**Hand-over note: visit to the vascular test laboratory**

The laboratory proves stents and grafts for small arteries. Each device must survive ten years of heartbeats, about 400 million pulses, before it goes into a patient. They need a bench fatigue tester: a pair of linear electromagnetic actuators that pulse saline through latex mock arteries with the devices inside. We expect to build 30 a year.

What they need:

- Twelve specimens at once, all with the same pulse. Their latex tubes are 6.4 mm bore, 8 mm outside, cut 140 mm long.
- Normal duty is 60 Hz, day and night, swelling the tubes by 5% in diameter at up to 160 mmHg.
- Each actuator is rated at 200 N continuous, 400 N peak and 500 mm/s, with 12 mm of stroke for larger grafts.
- Saline at 37 ± 2 °C in a 20 °C room. Their reservoir pump gives 0.5 L/min at 0.3 bar through G1/4 connections. Small ports are luer lock to ISO 80369-7.
- Their laser micrometer comes in from the front. Its head is 140 mm wide, and its bracket takes M6 screws 352 mm apart, 122 mm above the bench. It stays put, yet must measure every tube without draining the machine.
- The existing cabinet has two current amplifiers (160 V, 13 A peak), 48 V and 24 V rails, and 205 W for steady running.
- Bench space is 1050 mm long, 450 mm deep and 600 mm high. Two people carry the machine, so 65 kg dry at most.
- Operators lean on things: allow 200 N downward on either end.

The maker is a machine shop that works from plate and bar. It can look after no more than two moulds or dies for this product, and one fitter assembles each machine.

# The design

**One pulse for twelve tubes**

I start with the volume. Between its fittings each tube has about 120 mm free. A 5% larger diameter is 10.25% more area, so twelve tubes take 12 × 120 × 32.2 mm² × 0.1025 = 4.75 mL a pulse. That is small. The hard parts are sharing it equally and repeating it 400 million times.

Twelve tubes in a row, even at 35 mm pitch, put the outermost 192 mm from a central drive and the innermost 17 mm. Their pulses would differ. On a circle, all are equal. I put them on a 304 mm circle between two round manifolds, 160 mm apart, each with twelve equal radial galleries from a central chamber. The circle also answers the micrometer: the drum turns and the instrument stays.

Both actuators on one end would shake the bench and leave the far ends of the tubes lagging. One on each end, pushing inward together, cancels the shaking and drives every tube alike.

A piston with a sliding seal would travel 4 × 0.33 mm a pulse, or 530 km in a test. I use a formed 316 bellows, which is piston and seal in one: 59 mm inside, 77 mm outside, twelve folds. Its effective diameter is 68 mm, so its area is 3630 mm², and two of them deliver the pulse with ±0.33 mm. Even 6 mm is only 0.5 mm a fold.

**What the motors must push**

Saline in narrow bores feels heavy to a wide piston, by the ratio of areas. I reckon 3.2 kg at each bellows, plus 0.6 kg of armature. This is why the galleries are 18.5 mm and the tube fittings narrow to 4.5 mm only at the barb end. At 60 Hz, 3.8 kg × (377/s)² × 0.33 mm = 178 N. Pressure adds 21.3 kPa × 3630 mm² = 77 N, so the peak is 255 N at most, and the effective value √(126² + 77²) = 148 N. At full stroke, held slowly, it is 77 N pressure + 66 N bellows + 25 N guide springs = 168 N.

A moving coil would flex its leads 400 million times, so the magnets move and the coils stand still. Two NdFeB blocks of opposite polarity, 64 × 35 × 8 mm, run in a 10 mm gap between laminated poles. With 288 turns and about 0.85 T, the force is 288 × 2 × 0.85 × 0.064 = 31 N/A. So 200 N takes 6.4 A and 400 N takes 12.7 A, just inside the amplifier's 13 A. The coils' 59 mH needs 377 × 0.059 × 5.7 A = 127 V at 60 Hz, which leaves room under 160 V.

Linear ball guides would rock on the same spots for months and fret. Instead a 0.3 mm band of 301 spring steel carries each end of the magnet tray, across a 160 mm span. Nothing slides. In a normal test, bending is about 3 × 193,000 × 0.3 × 0.33 / 74² = 10 MPa. At 6 mm I estimate 450 MPa, because the bands' ends are also drawn in. The bands must also outpull the magnets sideways: I estimate 510 N/mm against 215. Polyurethane bumpers end the travel at ±6.5 mm.

The push rod is pinched in a slit clamp on the bellows cap wherever both are at rest, so assembly neither twists nor preloads the bellows. An LVDT reads position without contact.

**A drum that turns while full**

The filled drum weighs about 47 kg. Sliding on plain saddles at a friction of 0.25, it would need some 135 N at the rim to turn. Four sealed stainless 6000 bearings, 32° either side of the bottom, carry 461 / (4 × cos 32°) = 136 N each. A ball plunger on each side clicks into twelve dimples; about 50 N at the rim should free them.

A 200 N lean on one end works 348 mm outside the rollers and can lift the other side by (200 × 348 − 461 × 121) / 252 = 55 N. A keeper on each saddle therefore has a nose in a groove of the manifold. The groove's ends are also the stops: 352° of travel, where twelve tubes need 330°. Hoses and leads hang in loops for that one turn.

The detents give way at 9 N·m, which a 200 N lean passes from about 45 mm off the axis; at the drum's edge, 197 mm out, it makes 39.4 N·m. So a sprung 6 mm pin in the right saddle locks the drum at every tube, in one of twelve holes in the manifold's chamfer. There it takes 39.4 / 0.181 = 218 N, about 12 MPa on the acetal. A lean on the left end reaches it through the tie rods, which I estimate twist by 1°. The operator holds the knob out to start the drum turning and lets go, and the pin drops in at the next tube. Until it does, neither lock nor detents hold the drum, so it must not be left between tubes.

**Materials and the shop**

Each manifold holds about 5 litres of solid. In stainless steel the pair would weigh nearly 80 kg, over the whole allowance; in acetal it is 14 kg, and saline doesn't corrode it. The manifolds are turned from slices of rod and drilled on an indexing head. The spacers' screws get steel thread inserts, and the G1/4 ports are steel too.

The cradle is HDPE plate, routed and screwed: 19 mm base and bridge, 25 mm walls. HDPE creeps, so the drum's weight goes straight down from aluminium saddles through the bridge into solid blocks, at about 0.1 MPa. The front is two plates with 156 mm between them for the micrometer.

Spacers, collars, motor frames and trays are 6061, turned or milled. At 30 machines, castings would need patterns and still need machining. Bands, pressure plates and end plates are laser cut; bobbins are printed in nylon powder. Fittings and plugs are turned.

The two tools go where cutting serves badly. One is a compound die for the laminations, 440 a machine. The other is a plain two-plate mould for the ABS covers, whose inner posts and fan duct a formed sheet couldn't have. For 60 covers a year that mould is a luxury, and I haven't costed it.

**Saline, heat and wires**

Bearings, bellows, seals, magnets, wire, sensors, fans, valves and luer parts are bought. Flow enters through a 2 mm orifice, a valve and a 120 W heater, passes all twelve tubes, and leaves by a second orifice. At 0.5 L/min each orifice drops about 0.09 bar. They also leak an estimated 4% of the pulse.

Each motor makes 6.4² × 1.0 Ω = 41 W at rated force. A 60 mm fan blows through the coils and out of the collar's vents. Power enters at a socket on the collar, signals at one on the end, and no wire moves with the stroke.

**Building it**

The fitter builds each motor on the bench: coils on poles, core between frames, tray, bands, collar and rod. The drum goes onto the cradle's rollers, the keepers hold it, and the lock is screwed into the right saddle. Then each spacer with its bellows is screwed on by a straight driver through the flange, and the motor follows. The rod is pinched through a hole in the spacer, the LVDT is set to zero, and the cover closes the end. Tubes come last, bowed in by hand and tied. A cover comes off by four screws with no lead on it.

**Against the brief**

- Twelve equal pulses: met in layout; equality to be tested.
- 5% at 60 Hz: force met by calculation, 148 N effective against 200; whether the latex swells 5% within 160 mmHg is to be tested. Faster running costs force with the square of the rate.
- 400 million pulses: to be tested, on bands and bellows first. Full stroke at 450 MPa is the harder case.
- 200 N and 400 N: 200 N takes 6.4 A. 400 N isn't shown: 12.7 A against 13 A rests on a guessed field, which must be worked out with warm magnets before release. It also lasts only up to about 34 Hz, where the coils' inductance takes all 160 V; coil temperature to be tested.
- 500 mm/s: back-EMF is only 16 V, but the saline would then pass the twelve barbs at 9.5 m/s; to be tested.
- Stroke: met, 12 mm; larger grafts need their own tubes and fittings.
- 37 ± 2 °C: an estimated 64 W loss over 35 W/K cools the saline 1.8 K on its way, so about ±0.9 K; to be tested.
- Pump: 0.18 bar across both orifices, but tubes held at a steady 160 mmHg (0.21 bar) leave only the 0.09 bar that the inlet orifice needs, and none for valve, heater and hose. That orifice must be widened and its leak reckoned again; to be tested.
- Ports: met, G1/4, with barbs for 6 mm hose screwed in, and luer lock.
- Micrometer: met for width and bracket, 156 mm for a 140 mm head and M6 threads in place. Every tube can be turned to it, but the fittings there leave just 160 − 2 × 10 = 140 mm. Whether the head clears them, and the tubes as they pass, depends on its depth and shape, which the laboratory must be asked for, and is to be tested.
- 205 W: two motors at 41 W, fans and sensor boards at 5 W and a full heater make 207 W even with cold copper: missed. Hot copper takes more, but the warm heater should need only about 95 W. The controller must cap the heater to keep the total, with hot copper, within 205 W; to be tested.
- Size: met, 940 × 394 × 510 mm in 1050 × 450 × 600; the signal plugs, not drawn yet, must fit the 55 mm left at each end.
- Mass: met by estimate, 56 kg dry against 65.
- 200 N lean: met by calculation only with the lock in a hole, held by the keepers against tipping and by the lock against turning. The cradle stands firm, with 48 N·m against 125 from the weight. While the lock's knob is held out, only the detents hold the drum: a lean more than about 45 mm off the axis can then turn it. Between tubes neither holds it, even with the knob let go, and a lean nearer the axis is enough. Whoever leans there could fall or trap a hand. This stays open: the drum needs a brake that holds 39.4 N·m at any angle.
- Two moulds or dies: met, one of each.
- One fitter: the motors go on one at a time; sliding a tray in alone against its magnets' pull is to be tried.

Two weak spots remain. The bellows lie level, so no vent reaches the crests of their folds: the circuit must be flushed with CO2 and filled with degassed saline. And the rollers stand on an acetal rim for months, so creep under them must be worked out before release; if it dents the track, the rims need steel bands.

design.py (build123d, millimetres) builds the pieces and their assembly, and ends with product, the parts list, where each made piece names the folder of its shop programs. Part 1 of 3:

FILE: design.py
"""Stent and graft fatigue tester: two opposed moving-magnet motors pulse saline through a drum of twelve mock arteries."""

import math

from build123d import *


# ---------------------------------------------------------------- threads
PITCH = {3: 0.5, 4: 0.7, 5: 0.8, 6: 1, 8: 1.25}
CLEARANCE = {3: 3.4, 4: 4.5, 5: 5.5, 6: 6.6, 8: 9}
COUNTERBORE = {6: 11, 8: 14}
COUNTERSINK = 2.24  # ISO 10642: the head, in diameters
TAP_DRILL = {3: 2.5, 4: 3.3, 6: 5, 8: 6.8}
G14_D, G14_PITCH, G14_DRILL, G14_THREAD = 13.157, 1.337, 11.8, 14  # ISO 228 G1/4, ISO 1179 port
LUER_D, LUER_PITCH, LUER_L, LUER_BORE = 7.8, 2.5, 7, 4.2  # ISO 80369-7 luer lock
WASHER_T = 1.6  # ISO 7089 M8

# ---------------------------------------------------------------- cradle
AXIS_H = 313
CRADLE_W, CRADLE_D, CRADLE_H = 457, 394, 207
BASE_T, WALL_T = 19, 25
WALL_H = CRADLE_H - BASE_T
WALL_CORNER, WALL_EDGE = 8, 3
FRONT_GAP = 156  # the way in for a laser micrometer
SCOOP_R, SCOOP_H = 197, 336  # the hollow in the walls' top edges, and the height of its centre
BASE_SCREW_X = (103, 202)
BASE_GROOVE_X, BASE_GROOVE_D, BASE_GROOVE_DEPTH = 51, 9.525, 4
SUPPORT_X, SUPPORT_SCREW_H = 175, 74
INSERT_X, INSERT_H, INSERT_HOLE = 176, 122, 8
DIMPLE_X, DIMPLE_H, DIMPLE_D, DIMPLE_DEPTH = 163, 138, 9, 5
BRIDGE_TOP, BRIDGE_W = 110, 150
BRIDGE_L = 2 * SUPPORT_X + WALL_T
BRIDGE_SCREW_Y = 55
BLOCK_L, BLOCK_SCREW_Y = 100, 30  # blocks under the saddles
SUPPORT_L, SUPPORT_H = CRADLE_D - 2 * WALL_T, BRIDGE_TOP - 2 * BASE_T
CRADLE_SCREW_L, CRADLE_SINK, CRADLE_THREAD = 35, 9, 27

# ---------------------------------------------------------------- drum
GAP = 160
MANIFOLD_D, MANIFOLD_T, MANIFOLD_CHAMFER, MANIFOLD_EDGE = 372, 54, 9, 1.5
INNER_FACE = GAP / 2
OUTER_FACE = INNER_FACE + MANIFOLD_T
ROLL = 15  # how far the motors are turned up from level when a tube is at the top
TUBES, TUBE_R, TUBE_D, TUBE_WALL = 12, 152, 8, 0.8
TUBE_ANGLES = [360 / TUBES * (k + 0.5) for k in range(TUBES)]
GALLERY_Z, GALLERY_D = 23, 18.5  # the galleries are the tap drill of the rim plugs
CHAMBER_D, CHAMBER_FLOOR = 84, 11
PILOT_D, PILOT_DEPTH = 172, 5  # seat of the spacer
SEAL_BORE, SEAL_CORD, SEAL_GROOVE_W, SEAL_GROOVE_DEPTH = 95, 3, 4, 2.3
ROD_D, ROD_R, ROD_ANGLES, ROD_SEAT, ROD_THREAD, ROD_EDGE = 25.4, 63.5, (0, 120, 240), 3, 26, 0.8  # ground rod
ROD_L = GAP + 2 * ROD_SEAT
SIX = [30 + 60 * k for k in range(6)]
FOOT_BOLT_R = 76
FOOT_INSERT_D, FOOT_INSERT_PITCH, FOOT_INSERT_L, FOOT_INSERT_THREAD, FOOT_INSERT_DRILL = 12, 1.5, 15, 17, 22  # steel threads for the spacer's screws
WASHER_SEAT_D, ROD_SINK = 17, 11
SERVICE_R, SERVICE_ANGLE, SERVICE_DEPTH = 118, 165, 26  # a G1/4 port in a steel insert at the back: the saline's way in on the left, and out on the right
SENSOR_ANGLE = 195  # the access port that takes the Pt100 on the left, and the pressure catheter on the right
SERVICE_D, SERVICE_AF, SERVICE_HEAD = 30, 27, 5
RIM_SEAT_D, RIM_SEAT_DEPTH = 27, 6
RIM_THREAD, RIM_PITCH, RIM_THREAD_L, RIM_GLAND, RIM_ORING = 20, 1.5, 19, (24.5, 1.5), (20, 2)
RIM_PLUG_D, RIM_PLUG_T, RIM_PLUG_EDGE, RIM_PIN_R, RIM_PIN_D, RIM_PIN_DEPTH = 26.5, 5.4, 0.5, 10, 2.5, 3
FITTING_THREAD, FITTING_GLAND, FITTING_ORING = 10, (13.5, 1.15), (10, 1.5)
PORT_THREAD, PORT_GLAND, PORT_ORING = 12, (15.5, 1.15), (12, 1.5)
FINE_PITCH, FITTING_THREAD_L, PORT_THREAD_L, FINE_RELIEF = 1, 12, 20, 2.5  # each thread runs as far as the gallery allows
FITTING_D, FITTING_AF, FITTING_HEX_L, FITTING_L, FITTING_BORE, FITTING_INLET = 16, 14, 7, 10, 4.5, 6
BARB_D, BARB_STEM, BARB_TIP, BARB_L, BARB_NECK = 7.5, 6.5, 6, 10, 4
TIE_CORD, TIE_TURNS = 0.5, 3
PORT_PLUG_D, PORT_PLUG_T, PORT_PLUG_EDGE = 17, 9, 1.5
PORT_PLUG_AF, PORT_PLUG_FLAT = 15, 6  # spanner flats
LUER_STUD, LUER_THREAD = 6, 14
BLEED_FLANGE, PORT_FLANGE, PORT_NECK = (14, 1.2), (8, 2), 3.5
CAP_D, CAP_L = 10.5, 10
STOPCOCK_ANGLE, STOPCOCK_HUB, STOPCOCK_L = 105, 20, 35

# ---------------------------------------------------------------- saddles, rollers, keepers and detent
SADDLE_X, SADDLE_T, SADDLE_W, SADDLE_H, SADDLE_PLAY = 126, 22, 250, 50, 0.3
SADDLE_MIDDLE = SADDLE_X + SADDLE_T / 2
RELIEF_R, CHEEK_R = MANIFOLD_D / 2 + 1, 162.5
CHEEK_X = OUTER_FACE + SADDLE_PLAY
SADDLE_SCREW_Y, SADDLE_THREAD = 62, 18
# Each rim runs on two ball bearings, on the plain track between the rim plugs and the chamfer: 140 N a roller. The detents take 9 N m, which is 50 N at the rim.
ROLLER_BORE, ROLLER_D, ROLLER_W, ROLLER_SHIM, ROLLER_ANGLE = 10, 26, 8, 1, 32  # 6000
AXLE_L, AXLE_THREAD, AXLE_LEAD_IN = 30, 13, 0.5  # ISO 7379
# A keeper's nose stands in a groove of each manifold and holds it down; the groove's two ends are the drum's stops.
KEEPER_R, KEEPER_D, KEEPER_PLAY, TRACK_DEPTH, STOP_ANGLE = 169, 12, 0.5, 7, 4
KEEPER_W, KEEPER_H, KEEPER_T, KEEPER_THREAD, KEEPER_SCREWS = 56, 34, 12, 18, ((-20, -8), (20, -8))
TRACK_W, TRACK_FLOOR = KEEPER_D + 2 * KEEPER_PLAY, MANIFOLD_T - TRACK_DEPTH
KEEPER_L = SADDLE_X + SADDLE_T - INNER_FACE - TRACK_FLOOR - 1
STOP_LOSS = STOP_ANGLE - math.degrees(KEEPER_PLAY / KEEPER_R)
INDEX_RANGE = [round(ROLL - 270 + STOP_LOSS, 2), round(ROLL + 90 - STOP_LOSS, 2)]  # one turn, less the stop: all twelve tubes
DETENT_D = 4  # a dimple for each tube, in the groove's floor
PLUNGER_L, PLUNGER_BALL, PLUNGER_STROKE = 16, 4.5, 1.5
BALL_SEATED = round(PLUNGER_BALL / math.sqrt(2) - DETENT_D / 2 - (SADDLE_PLAY + PLUNGER_BALL / 2 - PLUNGER_STROKE), 2)  # how far a dimple still presses the ball in
# The lock is a sprung pin in the right saddle. It drops into holes in the manifold's chamfer, midway between the tubes, and holds 39 N m.
LOCK_R, LOCK_ANGLE, LOCK_HOLE, LOCK_DEPTH = 181, 15, 7, 8
LOCK_D, LOCK_PITCH, LOCK_L, LOCK_AF, LOCK_HEX_L = 12, 1.75, 13, 17, 6
LOCK_PIN_D, LOCK_STROKE, LOCK_KNOB_D, LOCK_KNOB_L = 6, 8, 21, 16

# ---------------------------------------------------------------- drive: z runs outward from the drum's middle, x across the magnetic gap
FOOT_Z, FOOT_T = OUTER_FACE - PILOT_DEPTH, 12
SPACER_D, SPACER_BORE, SPACER_BLEND = 130, 112, 8
FLANGE_Z, FLANGE_T, MOTOR_D, FLANGE_EDGE = 255, 16, 212, 1.5
WINDOW_Z, WINDOW_L, WINDOW_W, WINDOW_ANGLE = 196, 78, 60, 30
SPIGOT_D, SPIGOT_L, MOTOR_BOLT_R, FLANGE_THREAD = 132, 3, 88, 11
DRIVER_HOLE = 9  # through the flange, in line with each foot screw
KEY_HOLE = 8  # through the wall at the back, in line with the cap's pinch screw
BELLOWS_D, BELLOWS_ROOT, BELLOWS_WALL, FOLDS, FOLD_PITCH, CUFF_L = 77, 59, 0.18, 12, 7, 6
BELLOWS_RATE = 11  # N/mm
BELLOWS_L = FOLDS * FOLD_PITCH + 2 * CUFF_L
BELLOWS_FLANGE_D, BELLOWS_FLANGE_T, NECK_D, NECK_L = 124, 8, 64, 5.5
BELLOWS_Z = FOOT_Z + BELLOWS_FLANGE_T
BELLOWS_CAP_Z = BELLOWS_Z + BELLOWS_L
BELLOWS_CAP_T, CAP_BOSS_D, CAP_BOSS_AF, CAP_BOSS_L = 3, 30, 16, 15
CAP_JAW_L, CAP_SLIT, CAP_CUT, CAP_PINCH_X, CAP_GRIP = 12, 3.175, 1, 8.5, 11  # the slit clamp that takes the push rod
CAP_TOP = BELLOWS_CAP_T + CAP_BOSS_L
CAP_PINCH_Z = CAP_TOP - CAP_JAW_L / 2
COLLAR_Z, COLLAR_L = FLANGE_Z + FLANGE_T, 51
VENT_W, VENT_DEPTH = 22, 12
VENT_ANGLES = [a for a in TUBE_ANGLES if a != 45]
PAD_X, PAD_Y, PAD_CORNER = 98, 95, 3  # the corner that carries the power socket
SOCKET_Y, SOCKET_Z, SOCKET_HOLE, SOCKET_SCREWS, SOCKET_FLANGE, SOCKET_FLANGE_T = 60, 32, 27.5, 28.6, 36.5, 2.5  # circular plastic connector, shell size 17
COLLAR_BORE, COLLAR_FLOOR, COLLAR_SEAT, COLLAR_SINK = 188, 17, 15, 1.4
LIP_D, LIP_L = 202.8, 4  # the cover slides over it
AIR_HOLE_D, AIR_HOLE_R, ROD_HOLE, HUB_D, HUB_DEPTH = 24, 44, 11, 62, 7
ENTRY_R, ENTRY_ANGLES, COLLAR_LUG_AT = 47, (240, 60), (80, 0)  # lead holes for a left and a right drive, and the earth screw
COVER_Z, COVER_L, COVER_D, COVER_END_D, COVER_WALL, COVER_EDGE = COLLAR_Z + COLLAR_L + 1, 146, 210, 188, 3, 5
GROOVE_START, GROOVE_END, GROOVE_DEPTH = 16, 136, 5
GRILLE_D, GRILLE_SLOT, GRILLE_PITCH, SIGNAL_AT, SIGNAL_HOLE = 57, 4, 7, (0, -58), 18  # in the cover's end

# ---------------------------------------------------------------- motor
# 288 turns give 31.5 N/A: 200 N at 6.4 A, 400 N at 12.7 A, with 1.4 T in the core's legs; 1.0 ohm, 59 mH.
TRAVEL, STROKE = 6.5, 6  # to each bumper, and what the controller keeps within
PRESSURE_FORCE, BAND_FORCE = 77, 25  # N: 160 mmHg on a bellows, and a pair of bands at full stroke
# The stack is built to height, +-0.25: sheets are added or left out, and it is cured between stops. The varnish takes the rest of each pitch.
STACK, LAMINATION_T, LAMINATIONS, POLE_W, POLE_GAP = 56, 0.5, 110, 64, 10
LAMINATION_PITCH = (STACK - LAMINATION_T) / (LAMINATIONS - 1)
CORE_X, CORE_Y, WINDOW_X, WINDOW_Y, CORE_CORNER, CORE_ROOT = 58, 71, 35.5, 49.5, 6, 0.5
BOLT_AT, DOWEL_AT, DOWEL_D, DOWEL_L = (49, 55), (48, 20), 6, 80
FRAME_T, FRAME_Y, FRAME_CORNER, FRAME_ROOT = 21, 74, 15, 6
LEG_D, LEG_L, LEG_R, LEG_ANGLES, LEG_THREAD, LEG_SINK = 16, 26, 76, (60, 120, 240, 300), 14, 7
EAR_X, EAR_Y, EAR_WALL, EAR_POCKET_Y, EAR_EDGE, LUG_Y, LUG_THREAD = 80, 31, 6, 24, 1, 62, 9
CONNECTOR_Y, CONNECTOR_THREAD = 48, 7
SEAT_Z = COLLAR_Z + COLLAR_SEAT
MOTOR_Z = SEAT_Z + LEG_L + FRAME_T + STACK / 2
FRAME_FACE = STACK / 2 + FRAME_T
BOBBIN_WALL, BOBBIN_PLAY, BOBBIN_PROUD, COIL_BUILD = 1.5, 0.5, 0.3, 14
BOBBIN_X = POLE_GAP / 2 - BOBBIN_PROUD  # the nylon cheeks guide the tray in, and keep the magnets off the poles
BOBBIN_L = WINDOW_X - BOBBIN_X
MAGNET_L, MAGNET_T, MAGNET_EDGE, MAGNET_GAP, GLUE_LINE, MAGNET_RELIEF = 35, 8, 0.8, 12, 0.2, 5
TRAY_L, TRAY_W, TRAY_BODY, TRAY_THREAD, TRAY_EDGE, TRAY_SLIT = 114, 86, 92, 10, 1, 3.175
PIN_D, PIN_L, PIN_Y, PIN_DEPTH, PIN_PRESS, PIN_HOLE = 3, 12, 24, 7, 0.02, 3.1  # two at each end of the tray centre it on its band
BAND_T, BAND_W, BAND_R, BAND_LEG = 0.3, 56, 1.5, 26
BAND_SCREW_Y, RIVET_D, RIVET_HOLE, RIVET_ROW, RIVET_DOWN = 16, 4, 4.1, (-18, 0, 18), 9
PLATE_T, PLATE_H = 3.04, 16
RIVET_GRIP = EAR_WALL + BAND_T + PLATE_T
BUMPER_D, BUMPER_T, BUMPER_SEAT_D = 26, 2, 60
CLAMP_W = 12
CLAMP_T = FRAME_FACE + LEG_L - BUMPER_T - TRAVEL - TRAY_L / 2 - BAND_T
CLAMP_Z = MOTOR_Z - TRAY_L / 2 - BAND_T - CLAMP_T
PUSH_ROD_D, PUSH_ROD_AF, PUSH_ROD_STUD, PUSH_ROD_FLAT, PUSH_ROD_FLAT_Z = 9.5, 8, 8.5, 8, -36
PUSH_ROD_L = CLAMP_Z - (BELLOWS_CAP_Z + CAP_TOP - CAP_GRIP)
END_PLATE_D, END_PLATE_T, END_PLATE_BAR, END_PLATE_SEAT = 178, 4.76, 20, 1
END_PLATE_Z = MOTOR_Z + FRAME_FACE + LEG_L - END_PLATE_SEAT
END_PLATE_TOP = END_PLATE_Z + END_PLATE_T
LEAD_HOLE_D, LEAD_HOLE_AT, GROMMET_BORE, GROMMET_LIP = 12, (66, 41), 7, 1
POST_L, ARCH_R = 20, 9  # the cover's standoffs, and the leads' bends under it
SIGNAL_PLATE_L, SIGNAL_PLATE_W, SIGNAL_PLATE_T, SIGNAL_PLATE_HOLE, SIGNAL_POST_X = 44, 28, 1.52, 16.2, 16
FAN_S, FAN_T, FAN_P, FAN_BORE, FAN_HUB, FAN_ARM = 60, 15, 50, 57, 29, 2.4
LVDT_Y, LVDT_Z, LVDT_D, LVDT_L, LVDT_THREAD = 39, 417.5, 12.7, 47, 6.5
LVDT_BORE, LVDT_CORE = 4.8, 2.7  # 1.05 of room all round, against 0.7 of summed play
HOLDER_X, HOLDER_Y, HOLDER_T, HOLDER_SLIT, HOLDER_SCREWS, HOLDER_PINCH_X = 17, 9, 10, 1, ((-12, -4.5), (-12, 4.5)), 11.5
BOARD_X, BOARD_W, BOARD_L, BOARD_T, BOARD_CORNER, BOARD_HOLES, BOARD_POST = 56, 42, 68, 1.6, 2, (17, 30), 6
BOARD_SOCKETS, BOARD_SOCKET_H = {"signal": (0, -29), "lvdt": (0, 29), "fan": (-16, -19), "thermistor": (16, 19), "probe": (16, -17)}, 6

UP = (Align.CENTER, Align.CENTER, Align.MIN)
DOWN = (Align.CENTER, Align.CENTER, Align.MAX)


# ---------------------------------------------------------------- features
def polar(radius, angle):
    return radius * math.cos(math.radians(angle)), radius * math.sin(math.radians(angle))


def ring(radius, angles):
    return [polar(radius, a) for a in angles]


def corners(x, y):
    return [(x, y), (-x, y), (-x, -y), (x, -y)]


def at_height(z, points):
    return [(x, y, z) for x, y in points]


def on_face(normal, points):
    """Places for holes in a face that looks along normal."""
    return Locations(*[Plane(origin=p, z_dir=normal).location for p in points])


def hole(d, depth):
    Cylinder(d / 2, depth, align=DOWN, mode=Mode.SUBTRACT)


def drill_depth(size, depth):
    return depth + 3 * PITCH[size]


def tapped(size, depth):
    hole(size, depth)
    hole(TAP_DRILL[size], drill_depth(size, depth))


def counterbored(size, sink, through):
    hole(COUNTERBORE[size], sink)
    hole(CLEARANCE[size], through)


def countersunk(size, through):
    CounterSinkHole(CLEARANCE[size] / 2, COUNTERSINK * size / 2, through, 90)


def half_section(points):
    """A profile of (radius, z) points, to revolve about z."""
    with BuildSketch(Plane.XZ) as section:
        with BuildLine():
            Polyline(*points, close=True)
        make_face()
    return section.sketch


def hexagon(across, z=0):
    with BuildSketch(Plane.XY.offset(z)) as section:
        RegularPolygon(across / 2, 6, major_radius=False)
    return section.sketch


def two_flats(d, across, z, length):
    """Spanner flats on a round of diameter d, from z up."""
    with Locations(*[(0, side * across, z) for side in (-1, 1)]):
        Box(d, across, length, align=UP, mode=Mode.SUBTRACT)


def stud_profile(d, pitch, length, relief):
    """A male thread below z = 0, from its tip to the shoulder, with chamfer and relief."""
    root = d / 2 - 0.8 * pitch
    return [(root, -length), (d / 2, -length + 0.8 * pitch), (d / 2, -relief), (root, -relief), (root, 0)]


# ---------------------------------------------------------------- cradle
BASE_SCREWS = [p for x in BASE_SCREW_X for p in corners(x, (CRADLE_D - WALL_T) / 2)]
SUPPORT_SCREWS = corners(SUPPORT_X, BRIDGE_SCREW_Y)
SADDLE_SCREWS = corners(SADDLE_MIDDLE, SADDLE_SCREW_Y)
BLOCK_SCREWS = corners(SADDLE_MIDDLE, BLOCK_SCREW_Y)


def make_base_plate():
    with BuildPart() as base:
        Box(CRADLE_W, CRADLE_D, BASE_T, align=UP)
        with on_face((0, 0, -1), at_height(0, BASE_SCREWS)):
            counterbored(8, CRADLE_SINK, BASE_T)
        with BuildSketch(Plane.XZ):
            with Locations(*[(x, BASE_GROOVE_DEPTH - BASE_GROOVE_D / 2) for x in (-BASE_GROOVE_X, BASE_GROOVE_X)]):
                Circle(BASE_GROOVE_D / 2)
        extrude(amount=CRADLE_D / 2, both=True, mode=Mode.SUBTRACT)
    return base.part


def wall_outline(hands):
    """A wall's outline above its foot: the half on one hand (1 or -1), or both as one."""
    with BuildSketch() as outline:
        Rectangle(CRADLE_W, WALL_H, align=(Align.CENTER, Align.MIN))
        fillet(outline.vertices().group_by(Axis.Y)[-1], WALL_CORNER)
        with Locations((0, SCOOP_H - BASE_T)):
            Circle(SCOOP_R, mode=Mode.SUBTRACT)
        if len(hands) == 1:
            with Locations((hands[0] * (FRONT_GAP - CRADLE_W) / 2, 0)):
                Rectangle(CRADLE_W, 2 * CRADLE_H, mode=Mode.SUBTRACT)
        fillet([v for v in outline.vertices() if v.Y > 0 and abs(v.X) < SUPPORT_X], WALL_CORNER / 2)
    return outline.sketch


def make_wall(hands):
    """Lies on its inner face, with its foot on y = 0."""
    with BuildPart() as wall:
        extrude(wall_outline(hands), amount=WALL_T)
        faces = wall.faces().filter_by(Plane.XY)
        fillet([e for e in faces.edges() if e.center().Y > 0], WALL_EDGE)
        for hand in hands:
            with Locations((hand * SUPPORT_X, SUPPORT_SCREW_H - BASE_T, WALL_T)):
                counterbored(8, CRADLE_SINK, WALL_T)
            with Locations((hand * INSERT_X, INSERT_H - BASE_T, WALL_T)):
                hole(INSERT_HOLE, WALL_T)
            with Locations((hand * DIMPLE_X, DIMPLE_H - BASE_T, WALL_T)):
                hole(DIMPLE_D, DIMPLE_DEPTH)
            with on_face((0, -1, 0), [(hand * x, 0, WALL_T / 2) for x in BASE_SCREW_X]):
                tapped(8, CRADLE_THREAD)
    return wall.part


def make_left_front_plate():
    return make_wall([-1])


def make_right_front_plate():
    return make_wall([1])


def make_rear_plate():
    return make_wall([-1, 1])


def make_side_support():
    """Lies on its side, with its foot on y = 0"""
    with BuildPart() as support:
        Box(SUPPORT_L, SUPPORT_H, WALL_T, align=(Align.CENTER, Align.MIN, Align.CENTER))
        for end in (-1, 1):
            with on_face((end, 0, 0), [(end * SUPPORT_L / 2, SUPPORT_SCREW_H - BASE_T, 0)]):
                tapped(8, CRADLE_THREAD)
            with on_face((0, 1, 0), [(end * BRIDGE_SCREW_Y, SUPPORT_H, 0)]):
                tapped(8, CRADLE_THREAD)
    return support.part


def make_saddle_block():
    """Carries the drum's weight down to the base plate, so that the bridge doesn't creep; its foot is y = 0"""
    with BuildPart() as block:
        Box(BLOCK_L, SUPPORT_H, WALL_T, align=(Align.CENTER, Align.MIN, Align.CENTER))
        with on_face((0, 1, 0), [(x, SUPPORT_H, 0) for x in (-BLOCK_SCREW_Y, BLOCK_SCREW_Y)]):
            tapped(8, CRADLE_THREAD)
    return block.part


def make_bridge():
    with BuildPart() as bridge:
        Box(BRIDGE_L, BRIDGE_W, BASE_T, align=UP)
        with Locations(*at_height(BASE_T, SUPPORT_SCREWS + BLOCK_SCREWS)):
            counterbored(8, CRADLE_SINK, BASE_T)
        with Locations(*at_height(BASE_T, SADDLE_SCREWS)):
            hole(CLEARANCE[8], BASE_T)
    return bridge.part


SADDLE_CENTRE = AXIS_H - BRIDGE_TOP
SADDLE_RELIEF = CHEEK_X - SADDLE_X
KEEPER_AT = (0, SADDLE_CENTRE - KEEPER_R)
KEEPER_SCREWS_AT = [(x, KEEPER_AT[1] + y) for x, y in KEEPER_SCREWS]
ROLLERS_AT = [(x, SADDLE_CENTRE + y) for x, y in ring((MANIFOLD_D + ROLLER_D) / 2, (270 - ROLLER_ANGLE, 270 + ROLLER_ANGLE))]
LOCK_AT = [(x, SADDLE_CENTRE + y) for x, y in ring(LOCK_R, [270 + LOCK_ANGLE])][0]


def saddle_outline():
    with BuildSketch() as outline:
        Rectangle(SADDLE_W, SADDLE_H, align=(Align.CENTER, Align.MIN))
        fillet(outline.vertices(), WALL_CORNER)
        with Locations((0, SADDLE_CENTRE)):
            Circle(CHEEK_R, mode=Mode.SUBTRACT)
        with Locations((0, KEEPER_AT[1] + KEEPER_D / 2)):
            SlotCenterToCenter(KEEPER_D, KEEPER_D + 0.2, rotation=90, mode=Mode.SUBTRACT)
    return outline.sketch


def make_saddle():
    """Metal, so that the drum's weight doesn't spread it. The rollers stand on its face z = 0; the cheek behind the relief locates the drum endwise, and the notch the keeper"""
    with BuildPart() as saddle:
        extrude(saddle_outline(), amount=-SADDLE_T)
        with Locations((0, SADDLE_CENTRE)):
            hole(2 * RELIEF_R, SADDLE_RELIEF)
        with Locations(*ROLLERS_AT):
            CounterSinkHole(ROLLER_BORE / 2, ROLLER_BORE / 2 + AXLE_LEAD_IN, SADDLE_T, 90)
        with Locations(*KEEPER_SCREWS_AT):
            hole(6, SADDLE_T)
        with Locations(LOCK_AT):
            hole(LOCK_D, SADDLE_T)  # both saddles have it, and the right one carries the lock
        with on_face((0, -1, 0), [(x, 0, -SADDLE_T / 2) for x in (-SADDLE_SCREW_Y, SADDLE_SCREW_Y)]):
            tapped(8, SADDLE_THREAD)
    return saddle.part


def keeper_outline():
    with BuildSketch() as outline:
        with Locations((0, KEEPER_R - CHEEK_R)):
            RectangleRounded(KEEPER_W, KEEPER_H, 4, align=(Align.CENTER, Align.MAX))
    return outline.sketch


def make_keeper():
    """Lies on the saddle's back at z = 0; the ball plunger screws through its nose"""
    with BuildPart() as keeper:
        extrude(keeper_outline(), amount=-KEEPER_T)
        Cylinder(KEEPER_D / 2, KEEPER_L, align=UP)
        chamfer(keeper.edges().group_by(Axis.Z)[-1], 0.5)
        with Locations((0, 0, KEEPER_L)):
            hole(8, KEEPER_THREAD)
        with on_face((0, 0, -1), [(0, 0, -KEEPER_T)]):
            hole(CLEARANCE[8], KEEPER_T + KEEPER_L - KEEPER_THREAD)
        with Locations(*KEEPER_SCREWS):
            hole(CLEARANCE[6], KEEPER_T)
    return keeper.part


# ---------------------------------------------------------------- drum
PILOT_FLOOR = MANIFOLD_T - PILOT_DEPTH
RIM_SEAT_R = MANIFOLD_D / 2 - RIM_SEAT_DEPTH
SEAL_GROOVE_R = SEAL_BORE / 2 + SEAL_CORD - SEAL_GROOVE_W / 2  # pressure holds the ring against the outer flank
MANIFOLD_RIM = [(MANIFOLD_D / 2 - MANIFOLD_EDGE, 0), (MANIFOLD_D / 2, MANIFOLD_EDGE), (MANIFOLD_D / 2, MANIFOLD_T - MANIFOLD_CHAMFER), (MANIFOLD_D / 2 - MANIFOLD_CHAMFER, MANIFOLD_T)]
MANIFOLD_BORE = [(PILOT_D / 2 + 1, MANIFOLD_T), (PILOT_D / 2, MANIFOLD_T - 1), (PILOT_D / 2, PILOT_FLOOR), (CHAMBER_D / 2, PILOT_FLOOR), (CHAMBER_D / 2, CHAMBER_FLOOR)]


def rim_place(angle, radius):
    return Rot(0, 0, angle) * Pos(radius, 0, GALLERY_Z) * Rot(0, 90, 0)


def make_manifold():
    """Its inner face is z = 0. Twelve equal galleries lead from the chamber to the tube ports."""
    with BuildPart() as manifold:
        revolve(half_section([(0, 0), *MANIFOLD_RIM, *MANIFOLD_BORE, (0, CHAMBER_FLOOR)]), Axis.Z)
        with BuildSketch(Plane.XY.offset(PILOT_FLOOR)):
            Circle(SEAL_GROOVE_R + SEAL_GROOVE_W / 2)
            Circle(SEAL_GROOVE_R - SEAL_GROOVE_W / 2, mode=Mode.SUBTRACT)
        extrude(amount=-SEAL_GROOVE_DEPTH, mode=Mode.SUBTRACT)
        with Locations(*[rim_place(a, MANIFOLD_D / 2) for a in TUBE_ANGLES]):
            hole(RIM_SEAT_D, RIM_SEAT_DEPTH)
        with Locations(*[rim_place(a, RIM_SEAT_R) for a in TUBE_ANGLES]):
            hole(*RIM_GLAND)
            hole(RIM_THREAD, RIM_THREAD_L + 2)
            hole(GALLERY_D, RIM_SEAT_R - CHAMBER_D / 2 + 2)
        with on_face((0, 0, -1), at_height(0, ring(TUBE_R, TUBE_ANGLES))):
            hole(*FITTING_GLAND)
            hole(FITTING_THREAD, FITTING_THREAD_L + 1.5)
            hole(FITTING_THREAD - FINE_PITCH, GALLERY_Z)
        with Locations(*at_height(MANIFOLD_T, ring(TUBE_R, TUBE_ANGLES))):
            hole(*PORT_GLAND)
            hole(PORT_THREAD, PORT_THREAD_L + 1.5)
            hole(PORT_THREAD - FINE_PITCH, MANIFOLD_T - GALLERY_Z)
        with Locations(*at_height(MANIFOLD_T, [polar(SERVICE_R, SERVICE_ANGLE)])):
            hole(*RIM_GLAND)
            hole(RIM_THREAD, RIM_THREAD_L + 2)
            hole(GALLERY_D, SERVICE_DEPTH)
        with Locations(*at_height(PILOT_FLOOR, ring(ROD_R, ROD_ANGLES))):
            hole(WASHER_SEAT_D, ROD_SINK)
            hole(CLEARANCE[8], PILOT_FLOOR)
        with on_face((0, 0, -1), at_height(0, ring(ROD_R, ROD_ANGLES))):
            hole(ROD_D + 0.1, ROD_SEAT)
        with Locations(*at_height(PILOT_FLOOR, ring(FOOT_BOLT_R, SIX))):
            hole(FOOT_INSERT_D, FOOT_INSERT_THREAD)
            hole(FOOT_INSERT_D - FOOT_INSERT_PITCH, FOOT_INSERT_DRILL)
        with BuildSketch(Plane.XY.offset(MANIFOLD_T)):  # the keeper's groove
            for way in (1, -1):
                with BuildLine(mode=Mode.PRIVATE) as half_turn:
                    CenterArc((0, 0), KEEPER_R, way * STOP_ANGLE, way * (180 - STOP_ANGLE))
                SlotArc(half_turn.edge(), TRACK_W)
        extrude(amount=-TRACK_DEPTH, mode=Mode.SUBTRACT)
        with Locations(*at_height(TRACK_FLOOR, ring(KEEPER_R, TUBE_ANGLES))):
            Cone(0, DETENT_D / 2, DETENT_D / 2, align=DOWN, mode=Mode.SUBTRACT)
        with Locations(*at_height(MANIFOLD_T, ring(LOCK_R, [a + LOCK_ANGLE for a in TUBE_ANGLES]))):
            hole(LOCK_HOLE, LOCK_DEPTH)
    return manifold.part


def make_tie_rod():
    with BuildPart() as rod:
        Cylinder(ROD_D / 2, ROD_L)
        chamfer(rod.edges().filter_by(GeomType.CIRCLE), ROD_EDGE)
        for end in (-1, 1):
            with on_face((0, 0, end), [(0, 0, end * ROD_L / 2)]):
                tapped(8, ROD_THREAD)
    return rod.part


FITTING_STUD = stud_profile(FITTING_THREAD, FINE_PITCH, FITTING_THREAD_L, FINE_RELIEF)
FITTING_BARB = [(FITTING_D / 2, FITTING_HEX_L), (FITTING_THREAD / 2, FITTING_HEX_L), (FITTING_THREAD / 2, FITTING_L), (BARB_STEM / 2, FITTING_L), (BARB_STEM / 2, FITTING_L + BARB_NECK),
                (BARB_D / 2, FITTING_L + BARB_NECK), (BARB_D / 2, FITTING_L + BARB_NECK + 2), (BARB_TIP / 2, FITTING_L + BARB_L)]


def make_tube_fitting():
    """Narrow only in the barb: the saline in the bores is most of what the motors accelerate."""
    bore = [(FITTING_BORE / 2, FITTING_L + BARB_L), (FITTING_BORE / 2, FITTING_HEX_L + 0.3), (FITTING_INLET / 2, FITTING_HEX_L), (FITTING_INLET / 2, -FITTING_THREAD_L)]
    with BuildPart() as fitting:
        revolve(half_section([*FITTING_STUD, (FITTING_D / 2, 0), *FITTING_BARB, *bore]), Axis.Z)
        extrude(hexagon(FITTING_AF), amount=FITTING_L + BARB_L, both=True, mode=Mode.INTERSECT)
    return fitting.part


RIM_STUD = stud_profile(RIM_THREAD, RIM_PITCH, RIM_THREAD_L, 2 * RIM_PITCH)
PORT_STUD = stud_profile(PORT_THREAD, FINE_PITCH, PORT_THREAD_L, FINE_RELIEF)
LUER_PORT, G14_PORT = ("M6", 6, PITCH[6], TAP_DRILL[6], LUER_THREAD), ("G1/4", G14_D, G14_PITCH, G14_DRILL, G14_THREAD)  # name, diameter, pitch, drill, depth


def make_plug(stud, d, thick, edge, port=LUER_PORT):
    """A screw plug with a threaded port through it."""
    _, thread_d, _, bore, depth = port
    with BuildPart() as plug:
        revolve(half_section([(0, stud[0][1]), *stud, (d / 2, 0), (d / 2, thick - edge), (d / 2 - edge, thick), (0, thick)]), Axis.Z)
        with Locations((0, 0, thick)):
            hole(thread_d, depth)
            hole(bore, thick - stud[0][1])
    return plug.part


def make_service_insert():
    """Heater and hose barb screw into steel; a spanner on the flats holds it meanwhile"""
    with BuildPart() as insert:
        add(make_plug(RIM_STUD, SERVICE_D, SERVICE_HEAD, RIM_PLUG_EDGE, G14_PORT))
        two_flats(SERVICE_D, SERVICE_AF, 0, SERVICE_HEAD)
    return insert.part


def make_rim_plug():
    with BuildPart() as plug:
        add(make_plug(RIM_STUD, RIM_PLUG_D, RIM_PLUG_T, RIM_PLUG_EDGE))
        with Locations(*at_height(RIM_PLUG_T, ring(RIM_PIN_R, (0, 180)))):
            hole(RIM_PIN_D, RIM_PIN_DEPTH)  # for a pin spanner
    return plug.part


def make_port_plug():
    with BuildPart() as plug:
        add(make_plug(PORT_STUD, PORT_PLUG_D, PORT_PLUG_T, PORT_PLUG_EDGE))
        two_flats(PORT_PLUG_D, PORT_PLUG_AF, PORT_PLUG_T - PORT_PLUG_FLAT, PORT_PLUG_FLAT)
    return plug.part


# ---------------------------------------------------------------- spacer and bellows
SPACER_L = COLLAR_Z - FOOT_Z
SPACER_WAIST = FLANGE_Z - FOOT_Z
SPACER_HOLES = [a - WINDOW_ANGLE for a in SIX]
KEY_HOLE_AT = (CAP_PINCH_X, SPACER_D / 2, BELLOWS_CAP_Z + CAP_PINCH_Z - FOOT_Z)
SPACER_FOOT = [(PILOT_D / 2 - 1, 0), (PILOT_D / 2 - 0.15, 1), (PILOT_D / 2 - 0.15, FOOT_T)]
SPACER_FLANGE = [(MOTOR_D / 2 - FLANGE_EDGE, SPACER_WAIST), (MOTOR_D / 2, SPACER_WAIST + FLANGE_EDGE), (MOTOR_D / 2, SPACER_L - 0.5), (MOTOR_D / 2 - 0.5, SPACER_L),
                 (SPIGOT_D / 2 - 0.05, SPACER_L), (SPIGOT_D / 2 - 0.05, SPACER_L + SPIGOT_L - 0.8), (SPIGOT_D / 2 - 0.8, SPACER_L + SPIGOT_L)]
SPACER_SEAT = [(SPACER_BORE / 2, BELLOWS_FLANGE_T), (BELLOWS_FLANGE_D / 2, BELLOWS_FLANGE_T), (BELLOWS_FLANGE_D / 2, 0.5), (BELLOWS_FLANGE_D / 2 + 0.5, 0)]


def make_spacer():
    """Its foot is z = 0, and its windows look along x and y."""
    with BuildPart() as spacer:
        with BuildSketch(Plane.XZ) as section:
            with BuildLine():
                Polyline(*SPACER_FOOT, (SPACER_D / 2, FOOT_T), (SPACER_D / 2, SPACER_WAIST), *SPACER_FLANGE, (SPACER_BORE / 2, SPACER_L + SPIGOT_L), *SPACER_SEAT, close=True)
            make_face()
            for z, radius in ((FOOT_T, SPACER_BLEND / 2), (SPACER_WAIST, SPACER_BLEND)):
                fillet(section.vertices().sort_by_distance((SPACER_D / 2, z, 0))[0], radius)
        revolve(axis=Axis.Z)
        for side in (Plane.XZ, Plane.YZ):
            with BuildSketch(side):
                with Locations((0, WINDOW_Z - FOOT_Z)):
                    SlotOverall(WINDOW_L, WINDOW_W, rotation=90)
            extrude(amount=SPACER_D, both=True, mode=Mode.SUBTRACT)
        with Locations(*at_height(FOOT_T, ring(FOOT_BOLT_R, SPACER_HOLES))):
            hole(CLEARANCE[8], FOOT_T)
        with Locations(*at_height(SPACER_L, ring(FOOT_BOLT_R, SPACER_HOLES))):
            hole(DRIVER_HOLE, FLANGE_T + 1)
        with Locations(*at_height(SPACER_L, ring(MOTOR_BOLT_R, SPACER_HOLES))):
            tapped(6, FLANGE_THREAD)
        with Locations(Pos(KEY_HOLE_AT) * Rot(-90, 0, 0) * Pos(0, 0, 1)):
            hole(KEY_HOLE, SPACER_D - SPACER_BORE)
    return spacer.part


# Each cuff stands in a socket and is welded at its end, from inside: the gap round it stays dry, and the weld is far from the first fold.
SOCKET_R = BELLOWS_ROOT / 2 + BELLOWS_WALL + 0.03
NECK_MOUTH = [(SOCKET_R + 0.3, NECK_L), (SOCKET_R, NECK_L - 0.3), (SOCKET_R, 0)]
BELLOWS_FLANGE_PROFILE = [(BELLOWS_FLANGE_D / 2 - 0.6, 0), (BELLOWS_FLANGE_D / 2 - 0.05, 0.5), (BELLOWS_FLANGE_D / 2 - 0.05, BELLOWS_FLANGE_T - 0.5), (BELLOWS_FLANGE_D / 2 - 0.6, BELLOWS_FLANGE_T),
                          (NECK_D / 2, BELLOWS_FLANGE_T), (NECK_D / 2, BELLOWS_FLANGE_T + NECK_L - 0.5), (NECK_D / 2 - 0.5, BELLOWS_FLANGE_T + NECK_L)]
BELLOWS_FLANGE_BORE = [*[(r, BELLOWS_FLANGE_T + z) for r, z in NECK_MOUTH], (BELLOWS_ROOT / 2, BELLOWS_FLANGE_T), (BELLOWS_ROOT / 2, 0)]
BELLOWS_CAP_SOCKET = [(r, -z) for r, z in NECK_MOUTH]
BELLOWS_CAP_PROFILE = [(NECK_D / 2 - 0.5, -NECK_L), (NECK_D / 2, 0.5 - NECK_L), (NECK_D / 2, BELLOWS_CAP_T), (CAP_BOSS_D / 2, BELLOWS_CAP_T), (CAP_BOSS_D / 2, CAP_TOP - 0.5), (CAP_BOSS_D / 2 - 0.5, CAP_TOP)]
CAP_REAM, CAP_DRILL, CAP_LEAD_IN = CAP_JAW_L + CAP_CUT, PUSH_ROD_D - 0.2, 0.5


def make_bellows_flange():
    """Clamped between spacer and manifold; its bore is the bellows' own, so no weir holds gas back"""
    with BuildPart() as flange:
        revolve(half_section([*BELLOWS_FLANGE_PROFILE, *BELLOWS_FLANGE_BORE]), Axis.Z)
    return flange.part


def make_bellows_cap():
    """One screw pinches the push rod wherever bellows and armature are at rest, so nothing twists or stretches the bellows"""
    with BuildPart() as cap:
        revolve(half_section([(0, 0), *BELLOWS_CAP_SOCKET[::-1], *BELLOWS_CAP_PROFILE, (0, CAP_TOP)]), Axis.Z)
        two_flats(CAP_BOSS_D, CAP_BOSS_AF, BELLOWS_CAP_T, CAP_BOSS_L)
        with Locations((0, 0, CAP_TOP)):
            CounterSinkHole(PUSH_ROD_D / 2, PUSH_ROD_D / 2 + CAP_LEAD_IN, CAP_REAM, 90)
            hole(CAP_DRILL, CAP_REAM + 0.6)
            Box(CAP_BOSS_D, CAP_SLIT, CAP_JAW_L, align=(Align.MIN, Align.CENTER, Align.MAX), mode=Mode.SUBTRACT)
        with Locations((0, 0, CAP_TOP - CAP_JAW_L)):
            Box(CAP_BOSS_D, CAP_BOSS_AF, CAP_CUT, align=(Align.MIN, Align.CENTER, Align.MAX), mode=Mode.SUBTRACT)
        with on_face((0, 1, 0), [(CAP_PINCH_X, CAP_BOSS_AF / 2, CAP_PINCH_Z)]):
            hole(CLEARANCE[4], CAP_BOSS_AF / 2)
            hole(4, CAP_BOSS_AF)
    return cap.part


def make_bellows():
    """Formed tube with rounded folds and a straight cuff at each end."""
    bend, root, crest = FOLD_PITCH / 4, BELLOWS_ROOT / 2 + BELLOWS_WALL / 2, BELLOWS_D / 2 - BELLOWS_WALL / 2
    with BuildPart() as bellows:
        with BuildSketch(Plane.XZ):
            with BuildLine():
                for out in (-BELLOWS_WALL / 2, BELLOWS_WALL / 2):
                    Line((root + out, 0), (root + out, CUFF_L))
                    for z in [CUFF_L + k * FOLD_PITCH for k in range(FOLDS)]:
                        CenterArc((root + bend, z), bend - out, 90, 90)
                        Line((root + bend, z + bend - out), (crest - bend, z + bend - out))
                        CenterArc((crest - bend, z + 2 * bend), bend + out, -90, 180)
                        Line((crest - bend, z + 3 * bend + out), (root + bend, z + 3 * bend + out))
                        CenterArc((root + bend, z + 4 * bend), bend - out, 180, 90)
                    Line((root + out, BELLOWS_L - CUFF_L), (root + out, BELLOWS_L))
                for z in (0, BELLOWS_L):
                    Line((root - BELLOWS_WALL / 2, z), (root + BELLOWS_WALL / 2, z))
            make_face()
        revolve(axis=Axis.Z)
    return bellows.part


PUSH_ROD_END = [(r, -z) for r, z in stud_profile(6, PITCH[6], PUSH_ROD_STUD, 2)]
PUSH_ROD_TIP = [(PUSH_ROD_D / 2 - 0.8, -PUSH_ROD_L), (PUSH_ROD_D / 2, 1.5 - PUSH_ROD_L)]


def make_push_rod():
    """The shoulder at z = 0 bears on the band clamp; the flats stand clear of the collar, for a spanner on the bench"""
    with BuildPart() as rod:
        revolve(half_section([(0, -PUSH_ROD_L), *PUSH_ROD_TIP, (PUSH_ROD_D / 2, 0), *PUSH_ROD_END[::-1], (0, PUSH_ROD_STUD)]), Axis.Z)
        two_flats(PUSH_ROD_D, PUSH_ROD_AF, PUSH_ROD_FLAT_Z, PUSH_ROD_FLAT)
    return rod.part


# ---------------------------------------------------------------- motor housing
LEGS = ring(LEG_R, LEG_ANGLES)
SOCKET_SCREWS_AT = [(SOCKET_Y + a, SOCKET_Z + b) for a, b in corners(SOCKET_SCREWS / 2, SOCKET_SCREWS / 2)]
SOCKET_THREAD = 7


def collar_outline():
    with BuildSketch() as outline:
        Circle(MOTOR_D / 2)
        Rectangle(PAD_X, PAD_Y, align=(Align.MIN, Align.MIN))
        fillet(outline.vertices().sort_by_distance((PAD_X, PAD_Y, 0))[0], PAD_CORNER)
        roots = outline.vertices().filter_by(lambda v: abs(math.hypot(v.X, v.Y) - MOTOR_D / 2) < 0.01 and v.X > 1 and v.Y > 1)
        fillet(roots, 10)  # the cutter's radius
    return outline.sketch


def make_collar():
    """Its face to the spacer is z = 0; the spacer's flange closes the vents' fourth side."""
    with BuildPart() as collar:
        extrude(collar_outline(), amount=COLLAR_L)
        Cylinder(LIP_D / 2, COLLAR_L + LIP_L, align=UP)
        with Locations((0, 0, COLLAR_L + LIP_L)):
            hole(COLLAR_BORE, COLLAR_L + LIP_L - COLLAR_FLOOR)
        with on_face((0, 0, -1), [(0, 0, 0)]):
            hole(SPIGOT_D, VENT_DEPTH)
        with Locations((0, 0, HUB_DEPTH)):
            Cylinder(HUB_D / 2, VENT_DEPTH - HUB_DEPTH, align=UP)  # backs the bumper
        with Locations(*[Rot(0, 0, a) * Pos(SPIGOT_D / 2 - VENT_W / 2, 0) for a in VENT_ANGLES]):
            Box(MOTOR_D, VENT_W, VENT_DEPTH, align=(Align.MIN, Align.CENTER, Align.MIN), mode=Mode.SUBTRACT)
        with Locations((0, 0, COLLAR_FLOOR)):
            hole(BUMPER_SEAT_D, COLLAR_FLOOR - COLLAR_SEAT)
            hole(ROD_HOLE, COLLAR_FLOOR)
            with Locations(*LEGS):
                hole(LEG_D + 0.1, COLLAR_FLOOR - COLLAR_SEAT)
            with Locations(*ring(AIR_HOLE_R, SIX)):
                hole(AIR_HOLE_D, COLLAR_FLOOR)
            with Locations(*ring(ENTRY_R, ENTRY_ANGLES)):
                hole(LEAD_HOLE_D, COLLAR_FLOOR)
            with Locations(COLLAR_LUG_AT):
                tapped(4, LUG_THREAD)
            with Locations(*ring(MOTOR_BOLT_R, SIX)):
                counterbored(6, COLLAR_SINK, COLLAR_FLOOR)
        with on_face((0, 0, -1), at_height(0, LEGS)):
            counterbored(6, LEG_SINK, COLLAR_FLOOR)
        with on_face((1, 0, 0), [(PAD_X, SOCKET_Y, SOCKET_Z)]):
            hole(SOCKET_HOLE, PAD_X / 2)
        with on_face((1, 0, 0), [(PAD_X, y, z) for y, z in SOCKET_SCREWS_AT]):
            tapped(3, SOCKET_THREAD)
    return collar.part


def cover_radius(z):
    return (COVER_D + (COVER_END_D - COVER_D) * z / COVER_L) / 2


def groove(grown):
    """A vee that starts square and runs out toward the cover's end; grown gives the rib behind it."""
    start, end = (cover_radius(GROOVE_START) - GROOVE_DEPTH, GROOVE_START), (cover_radius(GROOVE_END), GROOVE_END)
    way = Vector(end[0] - start[0], 0, end[1] - start[1]).normalized()
    with BuildPart() as vee:
        with BuildSketch(Plane(origin=Vector(start[0] - 1.3 * grown, 0, start[1]) - way * grown, x_dir=(0, 1, 0), z_dir=way)):
            Polygon((0, 0), (-16, -14), (16, -14), align=None)
        extrude(amount=COVER_L - GROOVE_START)
    return vee.part


COVER_INNER = COVER_L - COVER_WALL
POST_TOP, POST_R = END_PLATE_TOP + POST_L - COVER_Z, 7
DUCT_Z = END_PLATE_TOP + FAN_T + 1 - COVER_Z
DUCT = [(GRILLE_D / 2 + 0.2, DUCT_Z), (GRILLE_D / 2 + 1.8, DUCT_Z), (GRILLE_D / 2 + 2, COVER_INNER), (GRILLE_D / 2, COVER_INNER)]  # the fan's inlet
GRILLE_ROWS = [GRILLE_PITCH * k for k in range(-3, 4)]


def cover_room():
    with BuildPart() as room:
        Cone(cover_radius(0) - COVER_WALL, cover_radius(COVER_INNER) - COVER_WALL, COVER_INNER, align=UP)
        fillet(room.edges().sort_by(Axis.Z)[-1], COVER_EDGE - COVER_WALL)
        with Locations(*[Rot(0, 0, a) for a in SIX]):
            add(groove(COVER_WALL), mode=Mode.SUBTRACT)
    return room.part


def make_cover():
    """Its open rim is z = 0; the cone is the mould's draft."""
    room = cover_room()
    with BuildPart() as cover:
        Cone(COVER_D / 2, COVER_END_D / 2, COVER_L, align=UP)
        fillet(cover.edges().sort_by(Axis.Z)[-1], COVER_EDGE)
        add(room, mode=Mode.SUBTRACT)
        with Locations(*[Rot(0, 0, a) for a in SIX]):
            add(groove(0), mode=Mode.SUBTRACT)
        with Locations(*at_height(POST_TOP, LEGS)):
            Cone(POST_R - 1, POST_R, COVER_INNER - POST_TOP, align=UP)
        with Locations(*at_height(COVER_L, LEGS)):
            countersunk(6, COVER_L - POST_TOP)
        revolve(half_section(DUCT), Axis.Z)
        with BuildSketch(Plane.XY.offset(COVER_L)):
            for y in GRILLE_ROWS:
                with Locations((0, y)):
                    SlotOverall(2 * math.sqrt((GRILLE_D / 2 - 1) ** 2 - (abs(y) + 1) ** 2), GRILLE_SLOT)
            with Locations(SIGNAL_AT):
                Circle(SIGNAL_HOLE / 2)
        extrude(amount=-COVER_WALL, mode=Mode.SUBTRACT)
    return cover.part


# ---------------------------------------------------------------- stator
LAMINATION_HOLES = [(d, (x, side * y)) for d, (x, y) in ((CLEARANCE[5], BOLT_AT), (DOWEL_D + 0.1, DOWEL_AT)) for side in (-1, 1)]


def lamination_outline():
    """An E: the back at +x, the pole in the middle, and two legs that butt on the other half's at x = 0."""
    with BuildSketch() as outline:
        Rectangle(CORE_X, 2 * CORE_Y, align=(Align.MIN, Align.CENTER))
        fillet(outline.vertices().group_by(Axis.X)[-1], CORE_CORNER)
        Rectangle(2 * WINDOW_X, 2 * WINDOW_Y, mode=Mode.SUBTRACT)
        with Locations((POLE_GAP / 2, 0)):
            Rectangle(WINDOW_X, POLE_W, align=(Align.MIN, Align.CENTER))
        fillet(outline.vertices().filter_by(lambda v: abs(v.X - WINDOW_X) < 0.01), CORE_ROOT)
    return outline.sketch


def make_lamination():
    with BuildPart() as lamination:
        extrude(lamination_outline(), amount=LAMINATION_T)
        for d, at in LAMINATION_HOLES:
            with Locations((*at, LAMINATION_T)):
                hole(d, LAMINATION_T)
    return lamination.part


BOBBIN_BORE = (STACK + 2 * BOBBIN_PLAY, POLE_W + 2 * BOBBIN_PLAY)


def around_pole(grown, z):
    with BuildSketch(Plane.XY.offset(z)) as section:
        RectangleRounded(BOBBIN_BORE[0] + 2 * grown, BOBBIN_BORE[1] + 2 * grown, grown)
        Rectangle(*BOBBIN_BORE, mode=Mode.SUBTRACT)
    return section.sketch


def make_bobbin():
    with BuildPart() as bobbin:
        extrude(around_pole(BOBBIN_WALL, 0), amount=BOBBIN_L)
        for z in (0, BOBBIN_L - BOBBIN_WALL):
            extrude(around_pole(BOBBIN_WALL + COIL_BUILD + 0.5, z), amount=BOBBIN_WALL)
    return bobbin.part

def make_winding():
    with BuildPart() as winding:
        extrude(around_pole(BOBBIN_WALL + COIL_BUILD, BOBBIN_WALL), amount=BOBBIN_L - 2 * BOBBIN_WALL)
        extrude(around_pole(BOBBIN_WALL, 0), amount=BOBBIN_L, mode=Mode.SUBTRACT)
    return winding.part


def frame_outline():
    with BuildSketch() as outline:
        RectangleRounded(2 * CORE_X, 2 * FRAME_Y, FRAME_CORNER)
        RectangleRounded(2 * EAR_X, 2 * EAR_Y, 3)
        fillet(outline.vertices().filter_by(lambda v: abs(abs(v.X) - CORE_X) + abs(abs(v.Y) - EAR_Y) < 0.01), FRAME_ROOT)
    return outline.sketch


def frame_windows():
    """Room for the coils' ends, and behind each ear for the rivets' blind ends."""
    with BuildSketch() as windows:
        RectangleRounded(2 * WINDOW_X + 1, 2 * WINDOW_Y + 5, 4.5)
        with GridLocations(CORE_X + EAR_X - EAR_WALL, 0, 2, 1):
            RectangleRounded(EAR_X - EAR_WALL - CORE_X, 2 * EAR_POCKET_Y, 3.5)
    return windows.sketch


RIVETS_AT = [(side * EAR_X, y, FRAME_T - RIVET_DOWN) for side in (1, -1) for y in RIVET_ROW]
LUGS_AT, CONNECTOR_AT = [(0, LUG_Y), (0, -LUG_Y)], (CORE_X, CONNECTOR_Y, FRAME_T / 2)


def make_motor_frame():
    """Lies on the core at z = 0; one at each end."""
    with BuildPart() as frame:
        extrude(frame_outline(), amount=FRAME_T)
        with BuildSketch(Plane.XZ) as side_view:  # the bands bend over the ears' rounded edges
            Rectangle(2 * EAR_X, FRAME_T, align=(Align.CENTER, Align.MIN))
            fillet(side_view.vertices().group_by(Axis.Y)[-1], EAR_EDGE)
        extrude(amount=FRAME_Y, both=True, mode=Mode.INTERSECT)
        extrude(frame_windows(), amount=FRAME_T, mode=Mode.SUBTRACT)
        with Locations(*at_height(FRAME_T, LEGS)):
            Cylinder(LEG_D / 2, LEG_L, align=UP)
        chamfer(frame.edges().group_by(Axis.Z)[-1], 0.5)
        with Locations(*at_height(FRAME_T + LEG_L, LEGS)):
            tapped(6, LEG_THREAD)
        with Locations((0, 0, FRAME_T)):
            with Locations(*corners(*BOLT_AT)):
                hole(CLEARANCE[5], FRAME_T)
            with Locations(*corners(*DOWEL_AT)):
                hole(DOWEL_D + 0.03, FRAME_T)
            with Locations(*LUGS_AT):
                tapped(4, LUG_THREAD)  # earth lead and thermistor on the rear frame, a lead's clip on the front one
        with on_face((1, 0, 0), [CONNECTOR_AT]):
            tapped(3, CONNECTOR_THREAD)
        for at in RIVETS_AT:
            with on_face((at[0], 0, 0), [at]):
                hole(RIVET_HOLE, EAR_WALL + 2)
    return frame.part


# ---------------------------------------------------------------- armature and suspension
MAGNET_WINDOW = (POLE_W + 2 * GLUE_LINE, MAGNET_L + 2 * GLUE_LINE)
MAGNET_ROWS = [side * (MAGNET_GAP + MAGNET_L) / 2 for side in (1, -1)]
MAGNET_CORNERS = [(x, row + y) for row in MAGNET_ROWS for x, y in corners(MAGNET_WINDOW[0] / 2 - 1, MAGNET_WINDOW[1] / 2 - 1)]


def tray_outline():
    with BuildSketch() as outline:
        RectangleRounded(TRAY_W, TRAY_BODY, 1.5)
        Rectangle(BAND_W, TRAY_L)
        fillet(outline.vertices().filter_by(lambda v: abs(abs(v.X) - BAND_W / 2) + abs(abs(v.Y) - TRAY_BODY / 2) < 0.01), 7)
    return outline.sketch


def make_magnet_tray():
    """Lies flat, and strokes along its y. The rib halves the magnets' pull toward a pole; the slits keep the frames from being shorted turns.
    The rounded edges lead it in between the bobbins, and the bands bend over them."""
    with BuildPart() as tray:
        extrude(tray_outline(), amount=MAGNET_T / 2, both=True)
        fillet(tray.faces().filter_by(Plane.XY).edges(), TRAY_EDGE)
        with Locations(*[(0, row) for row in MAGNET_ROWS]):
            Box(*MAGNET_WINDOW, MAGNET_T, mode=Mode.SUBTRACT)
            Box(TRAY_W, TRAY_SLIT, MAGNET_T, align=(Align.MAX, Align.CENTER, Align.CENTER), mode=Mode.SUBTRACT)
        with Locations(*at_height(MAGNET_T / 2, MAGNET_CORNERS)):
            hole(MAGNET_RELIEF, MAGNET_T)
        for end in (-1, 1):
            with on_face((0, end, 0), [(x, end * TRAY_L / 2, 0) for x in (-BAND_SCREW_Y, BAND_SCREW_Y)]):
                tapped(4, TRAY_THREAD)
            with on_face((0, end, 0), [(x, end * TRAY_L / 2, 0) for x in (-PIN_Y, PIN_Y)]):
                hole(PIN_D - PIN_PRESS, PIN_DEPTH + 1)
                hole(PIN_D - 0.2, PIN_DEPTH + 2)
        with on_face((0, 1, 0), [(LVDT_Y, TRAY_BODY / 2, 0)]):
            tapped(3, LVDT_THREAD)
    return tray.part


BAND_RIVET = TRAY_L / 2 - FRAME_FACE + RIVET_DOWN


def make_flexure_band():
    """The span lies on the tray's end at z = 0. The legs lean in as it bows: 450 MPa at 6 mm, with 9 mm of each free. A pair has 510 N/mm across the gap, against the magnets' 215."""
    with BuildPart() as band:
        with BuildSketch(Plane.XZ) as section:
            for grown, mode in ((BAND_T, Mode.ADD), (0, Mode.SUBTRACT)):
                with Locations((0, -BAND_LEG)):
                    RectangleRounded(2 * (EAR_X + grown), 2 * (BAND_LEG + grown), BAND_R + grown, mode=mode)
            split(bisect_by=Plane.XZ.offset(BAND_LEG), keep=Keep.BOTTOM)
        extrude(amount=BAND_W / 2, both=True)
        with Locations(*[(0, y, BAND_T) for y in (-BAND_SCREW_Y, BAND_SCREW_Y)]):
            hole(CLEARANCE[4], BAND_T)
        with Locations(*[(0, y, BAND_T) for y in (-PIN_Y, PIN_Y)]):
            hole(PIN_HOLE, BAND_T)
        with on_face((1, 0, 0), [(EAR_X + BAND_T, y, -BAND_RIVET) for y in RIVET_ROW]):
            hole(RIVET_HOLE, 2 * (EAR_X + BAND_T))
    return band.part


def pressure_plate_outline():
    with BuildSketch() as outline:
        RectangleRounded(PLATE_H, BAND_W, 2)
        with Locations(*[(0, y) for y in RIVET_ROW]):
            Circle(RIVET_HOLE / 2, mode=Mode.SUBTRACT)
    return outline.sketch


def make_pressure_plate():
    with BuildPart() as plate:
        extrude(pressure_plate_outline(), amount=PLATE_T)
    return plate.part


def band_clamp_outline():
    with BuildSketch() as outline:
        RectangleRounded(CLAMP_W, BAND_W, 2)
    return outline.sketch


def make_band_clamp():
    with BuildPart() as clamp:
        extrude(band_clamp_outline(), amount=CLAMP_T)
        with Locations((0, 0, CLAMP_T)):
            hole(6, CLAMP_T)
            with GridLocations(0, 2 * BAND_SCREW_Y, 1, 2):
                countersunk(4, CLAMP_T)
            with GridLocations(0, 2 * PIN_Y, 1, 2):
                hole(PIN_HOLE, CLAMP_T)
    return clamp.part


def bumper_outline():
    with BuildSketch() as outline:
        Circle(BUMPER_D / 2)
        Circle(ROD_HOLE / 2, mode=Mode.SUBTRACT)
    return outline.sketch
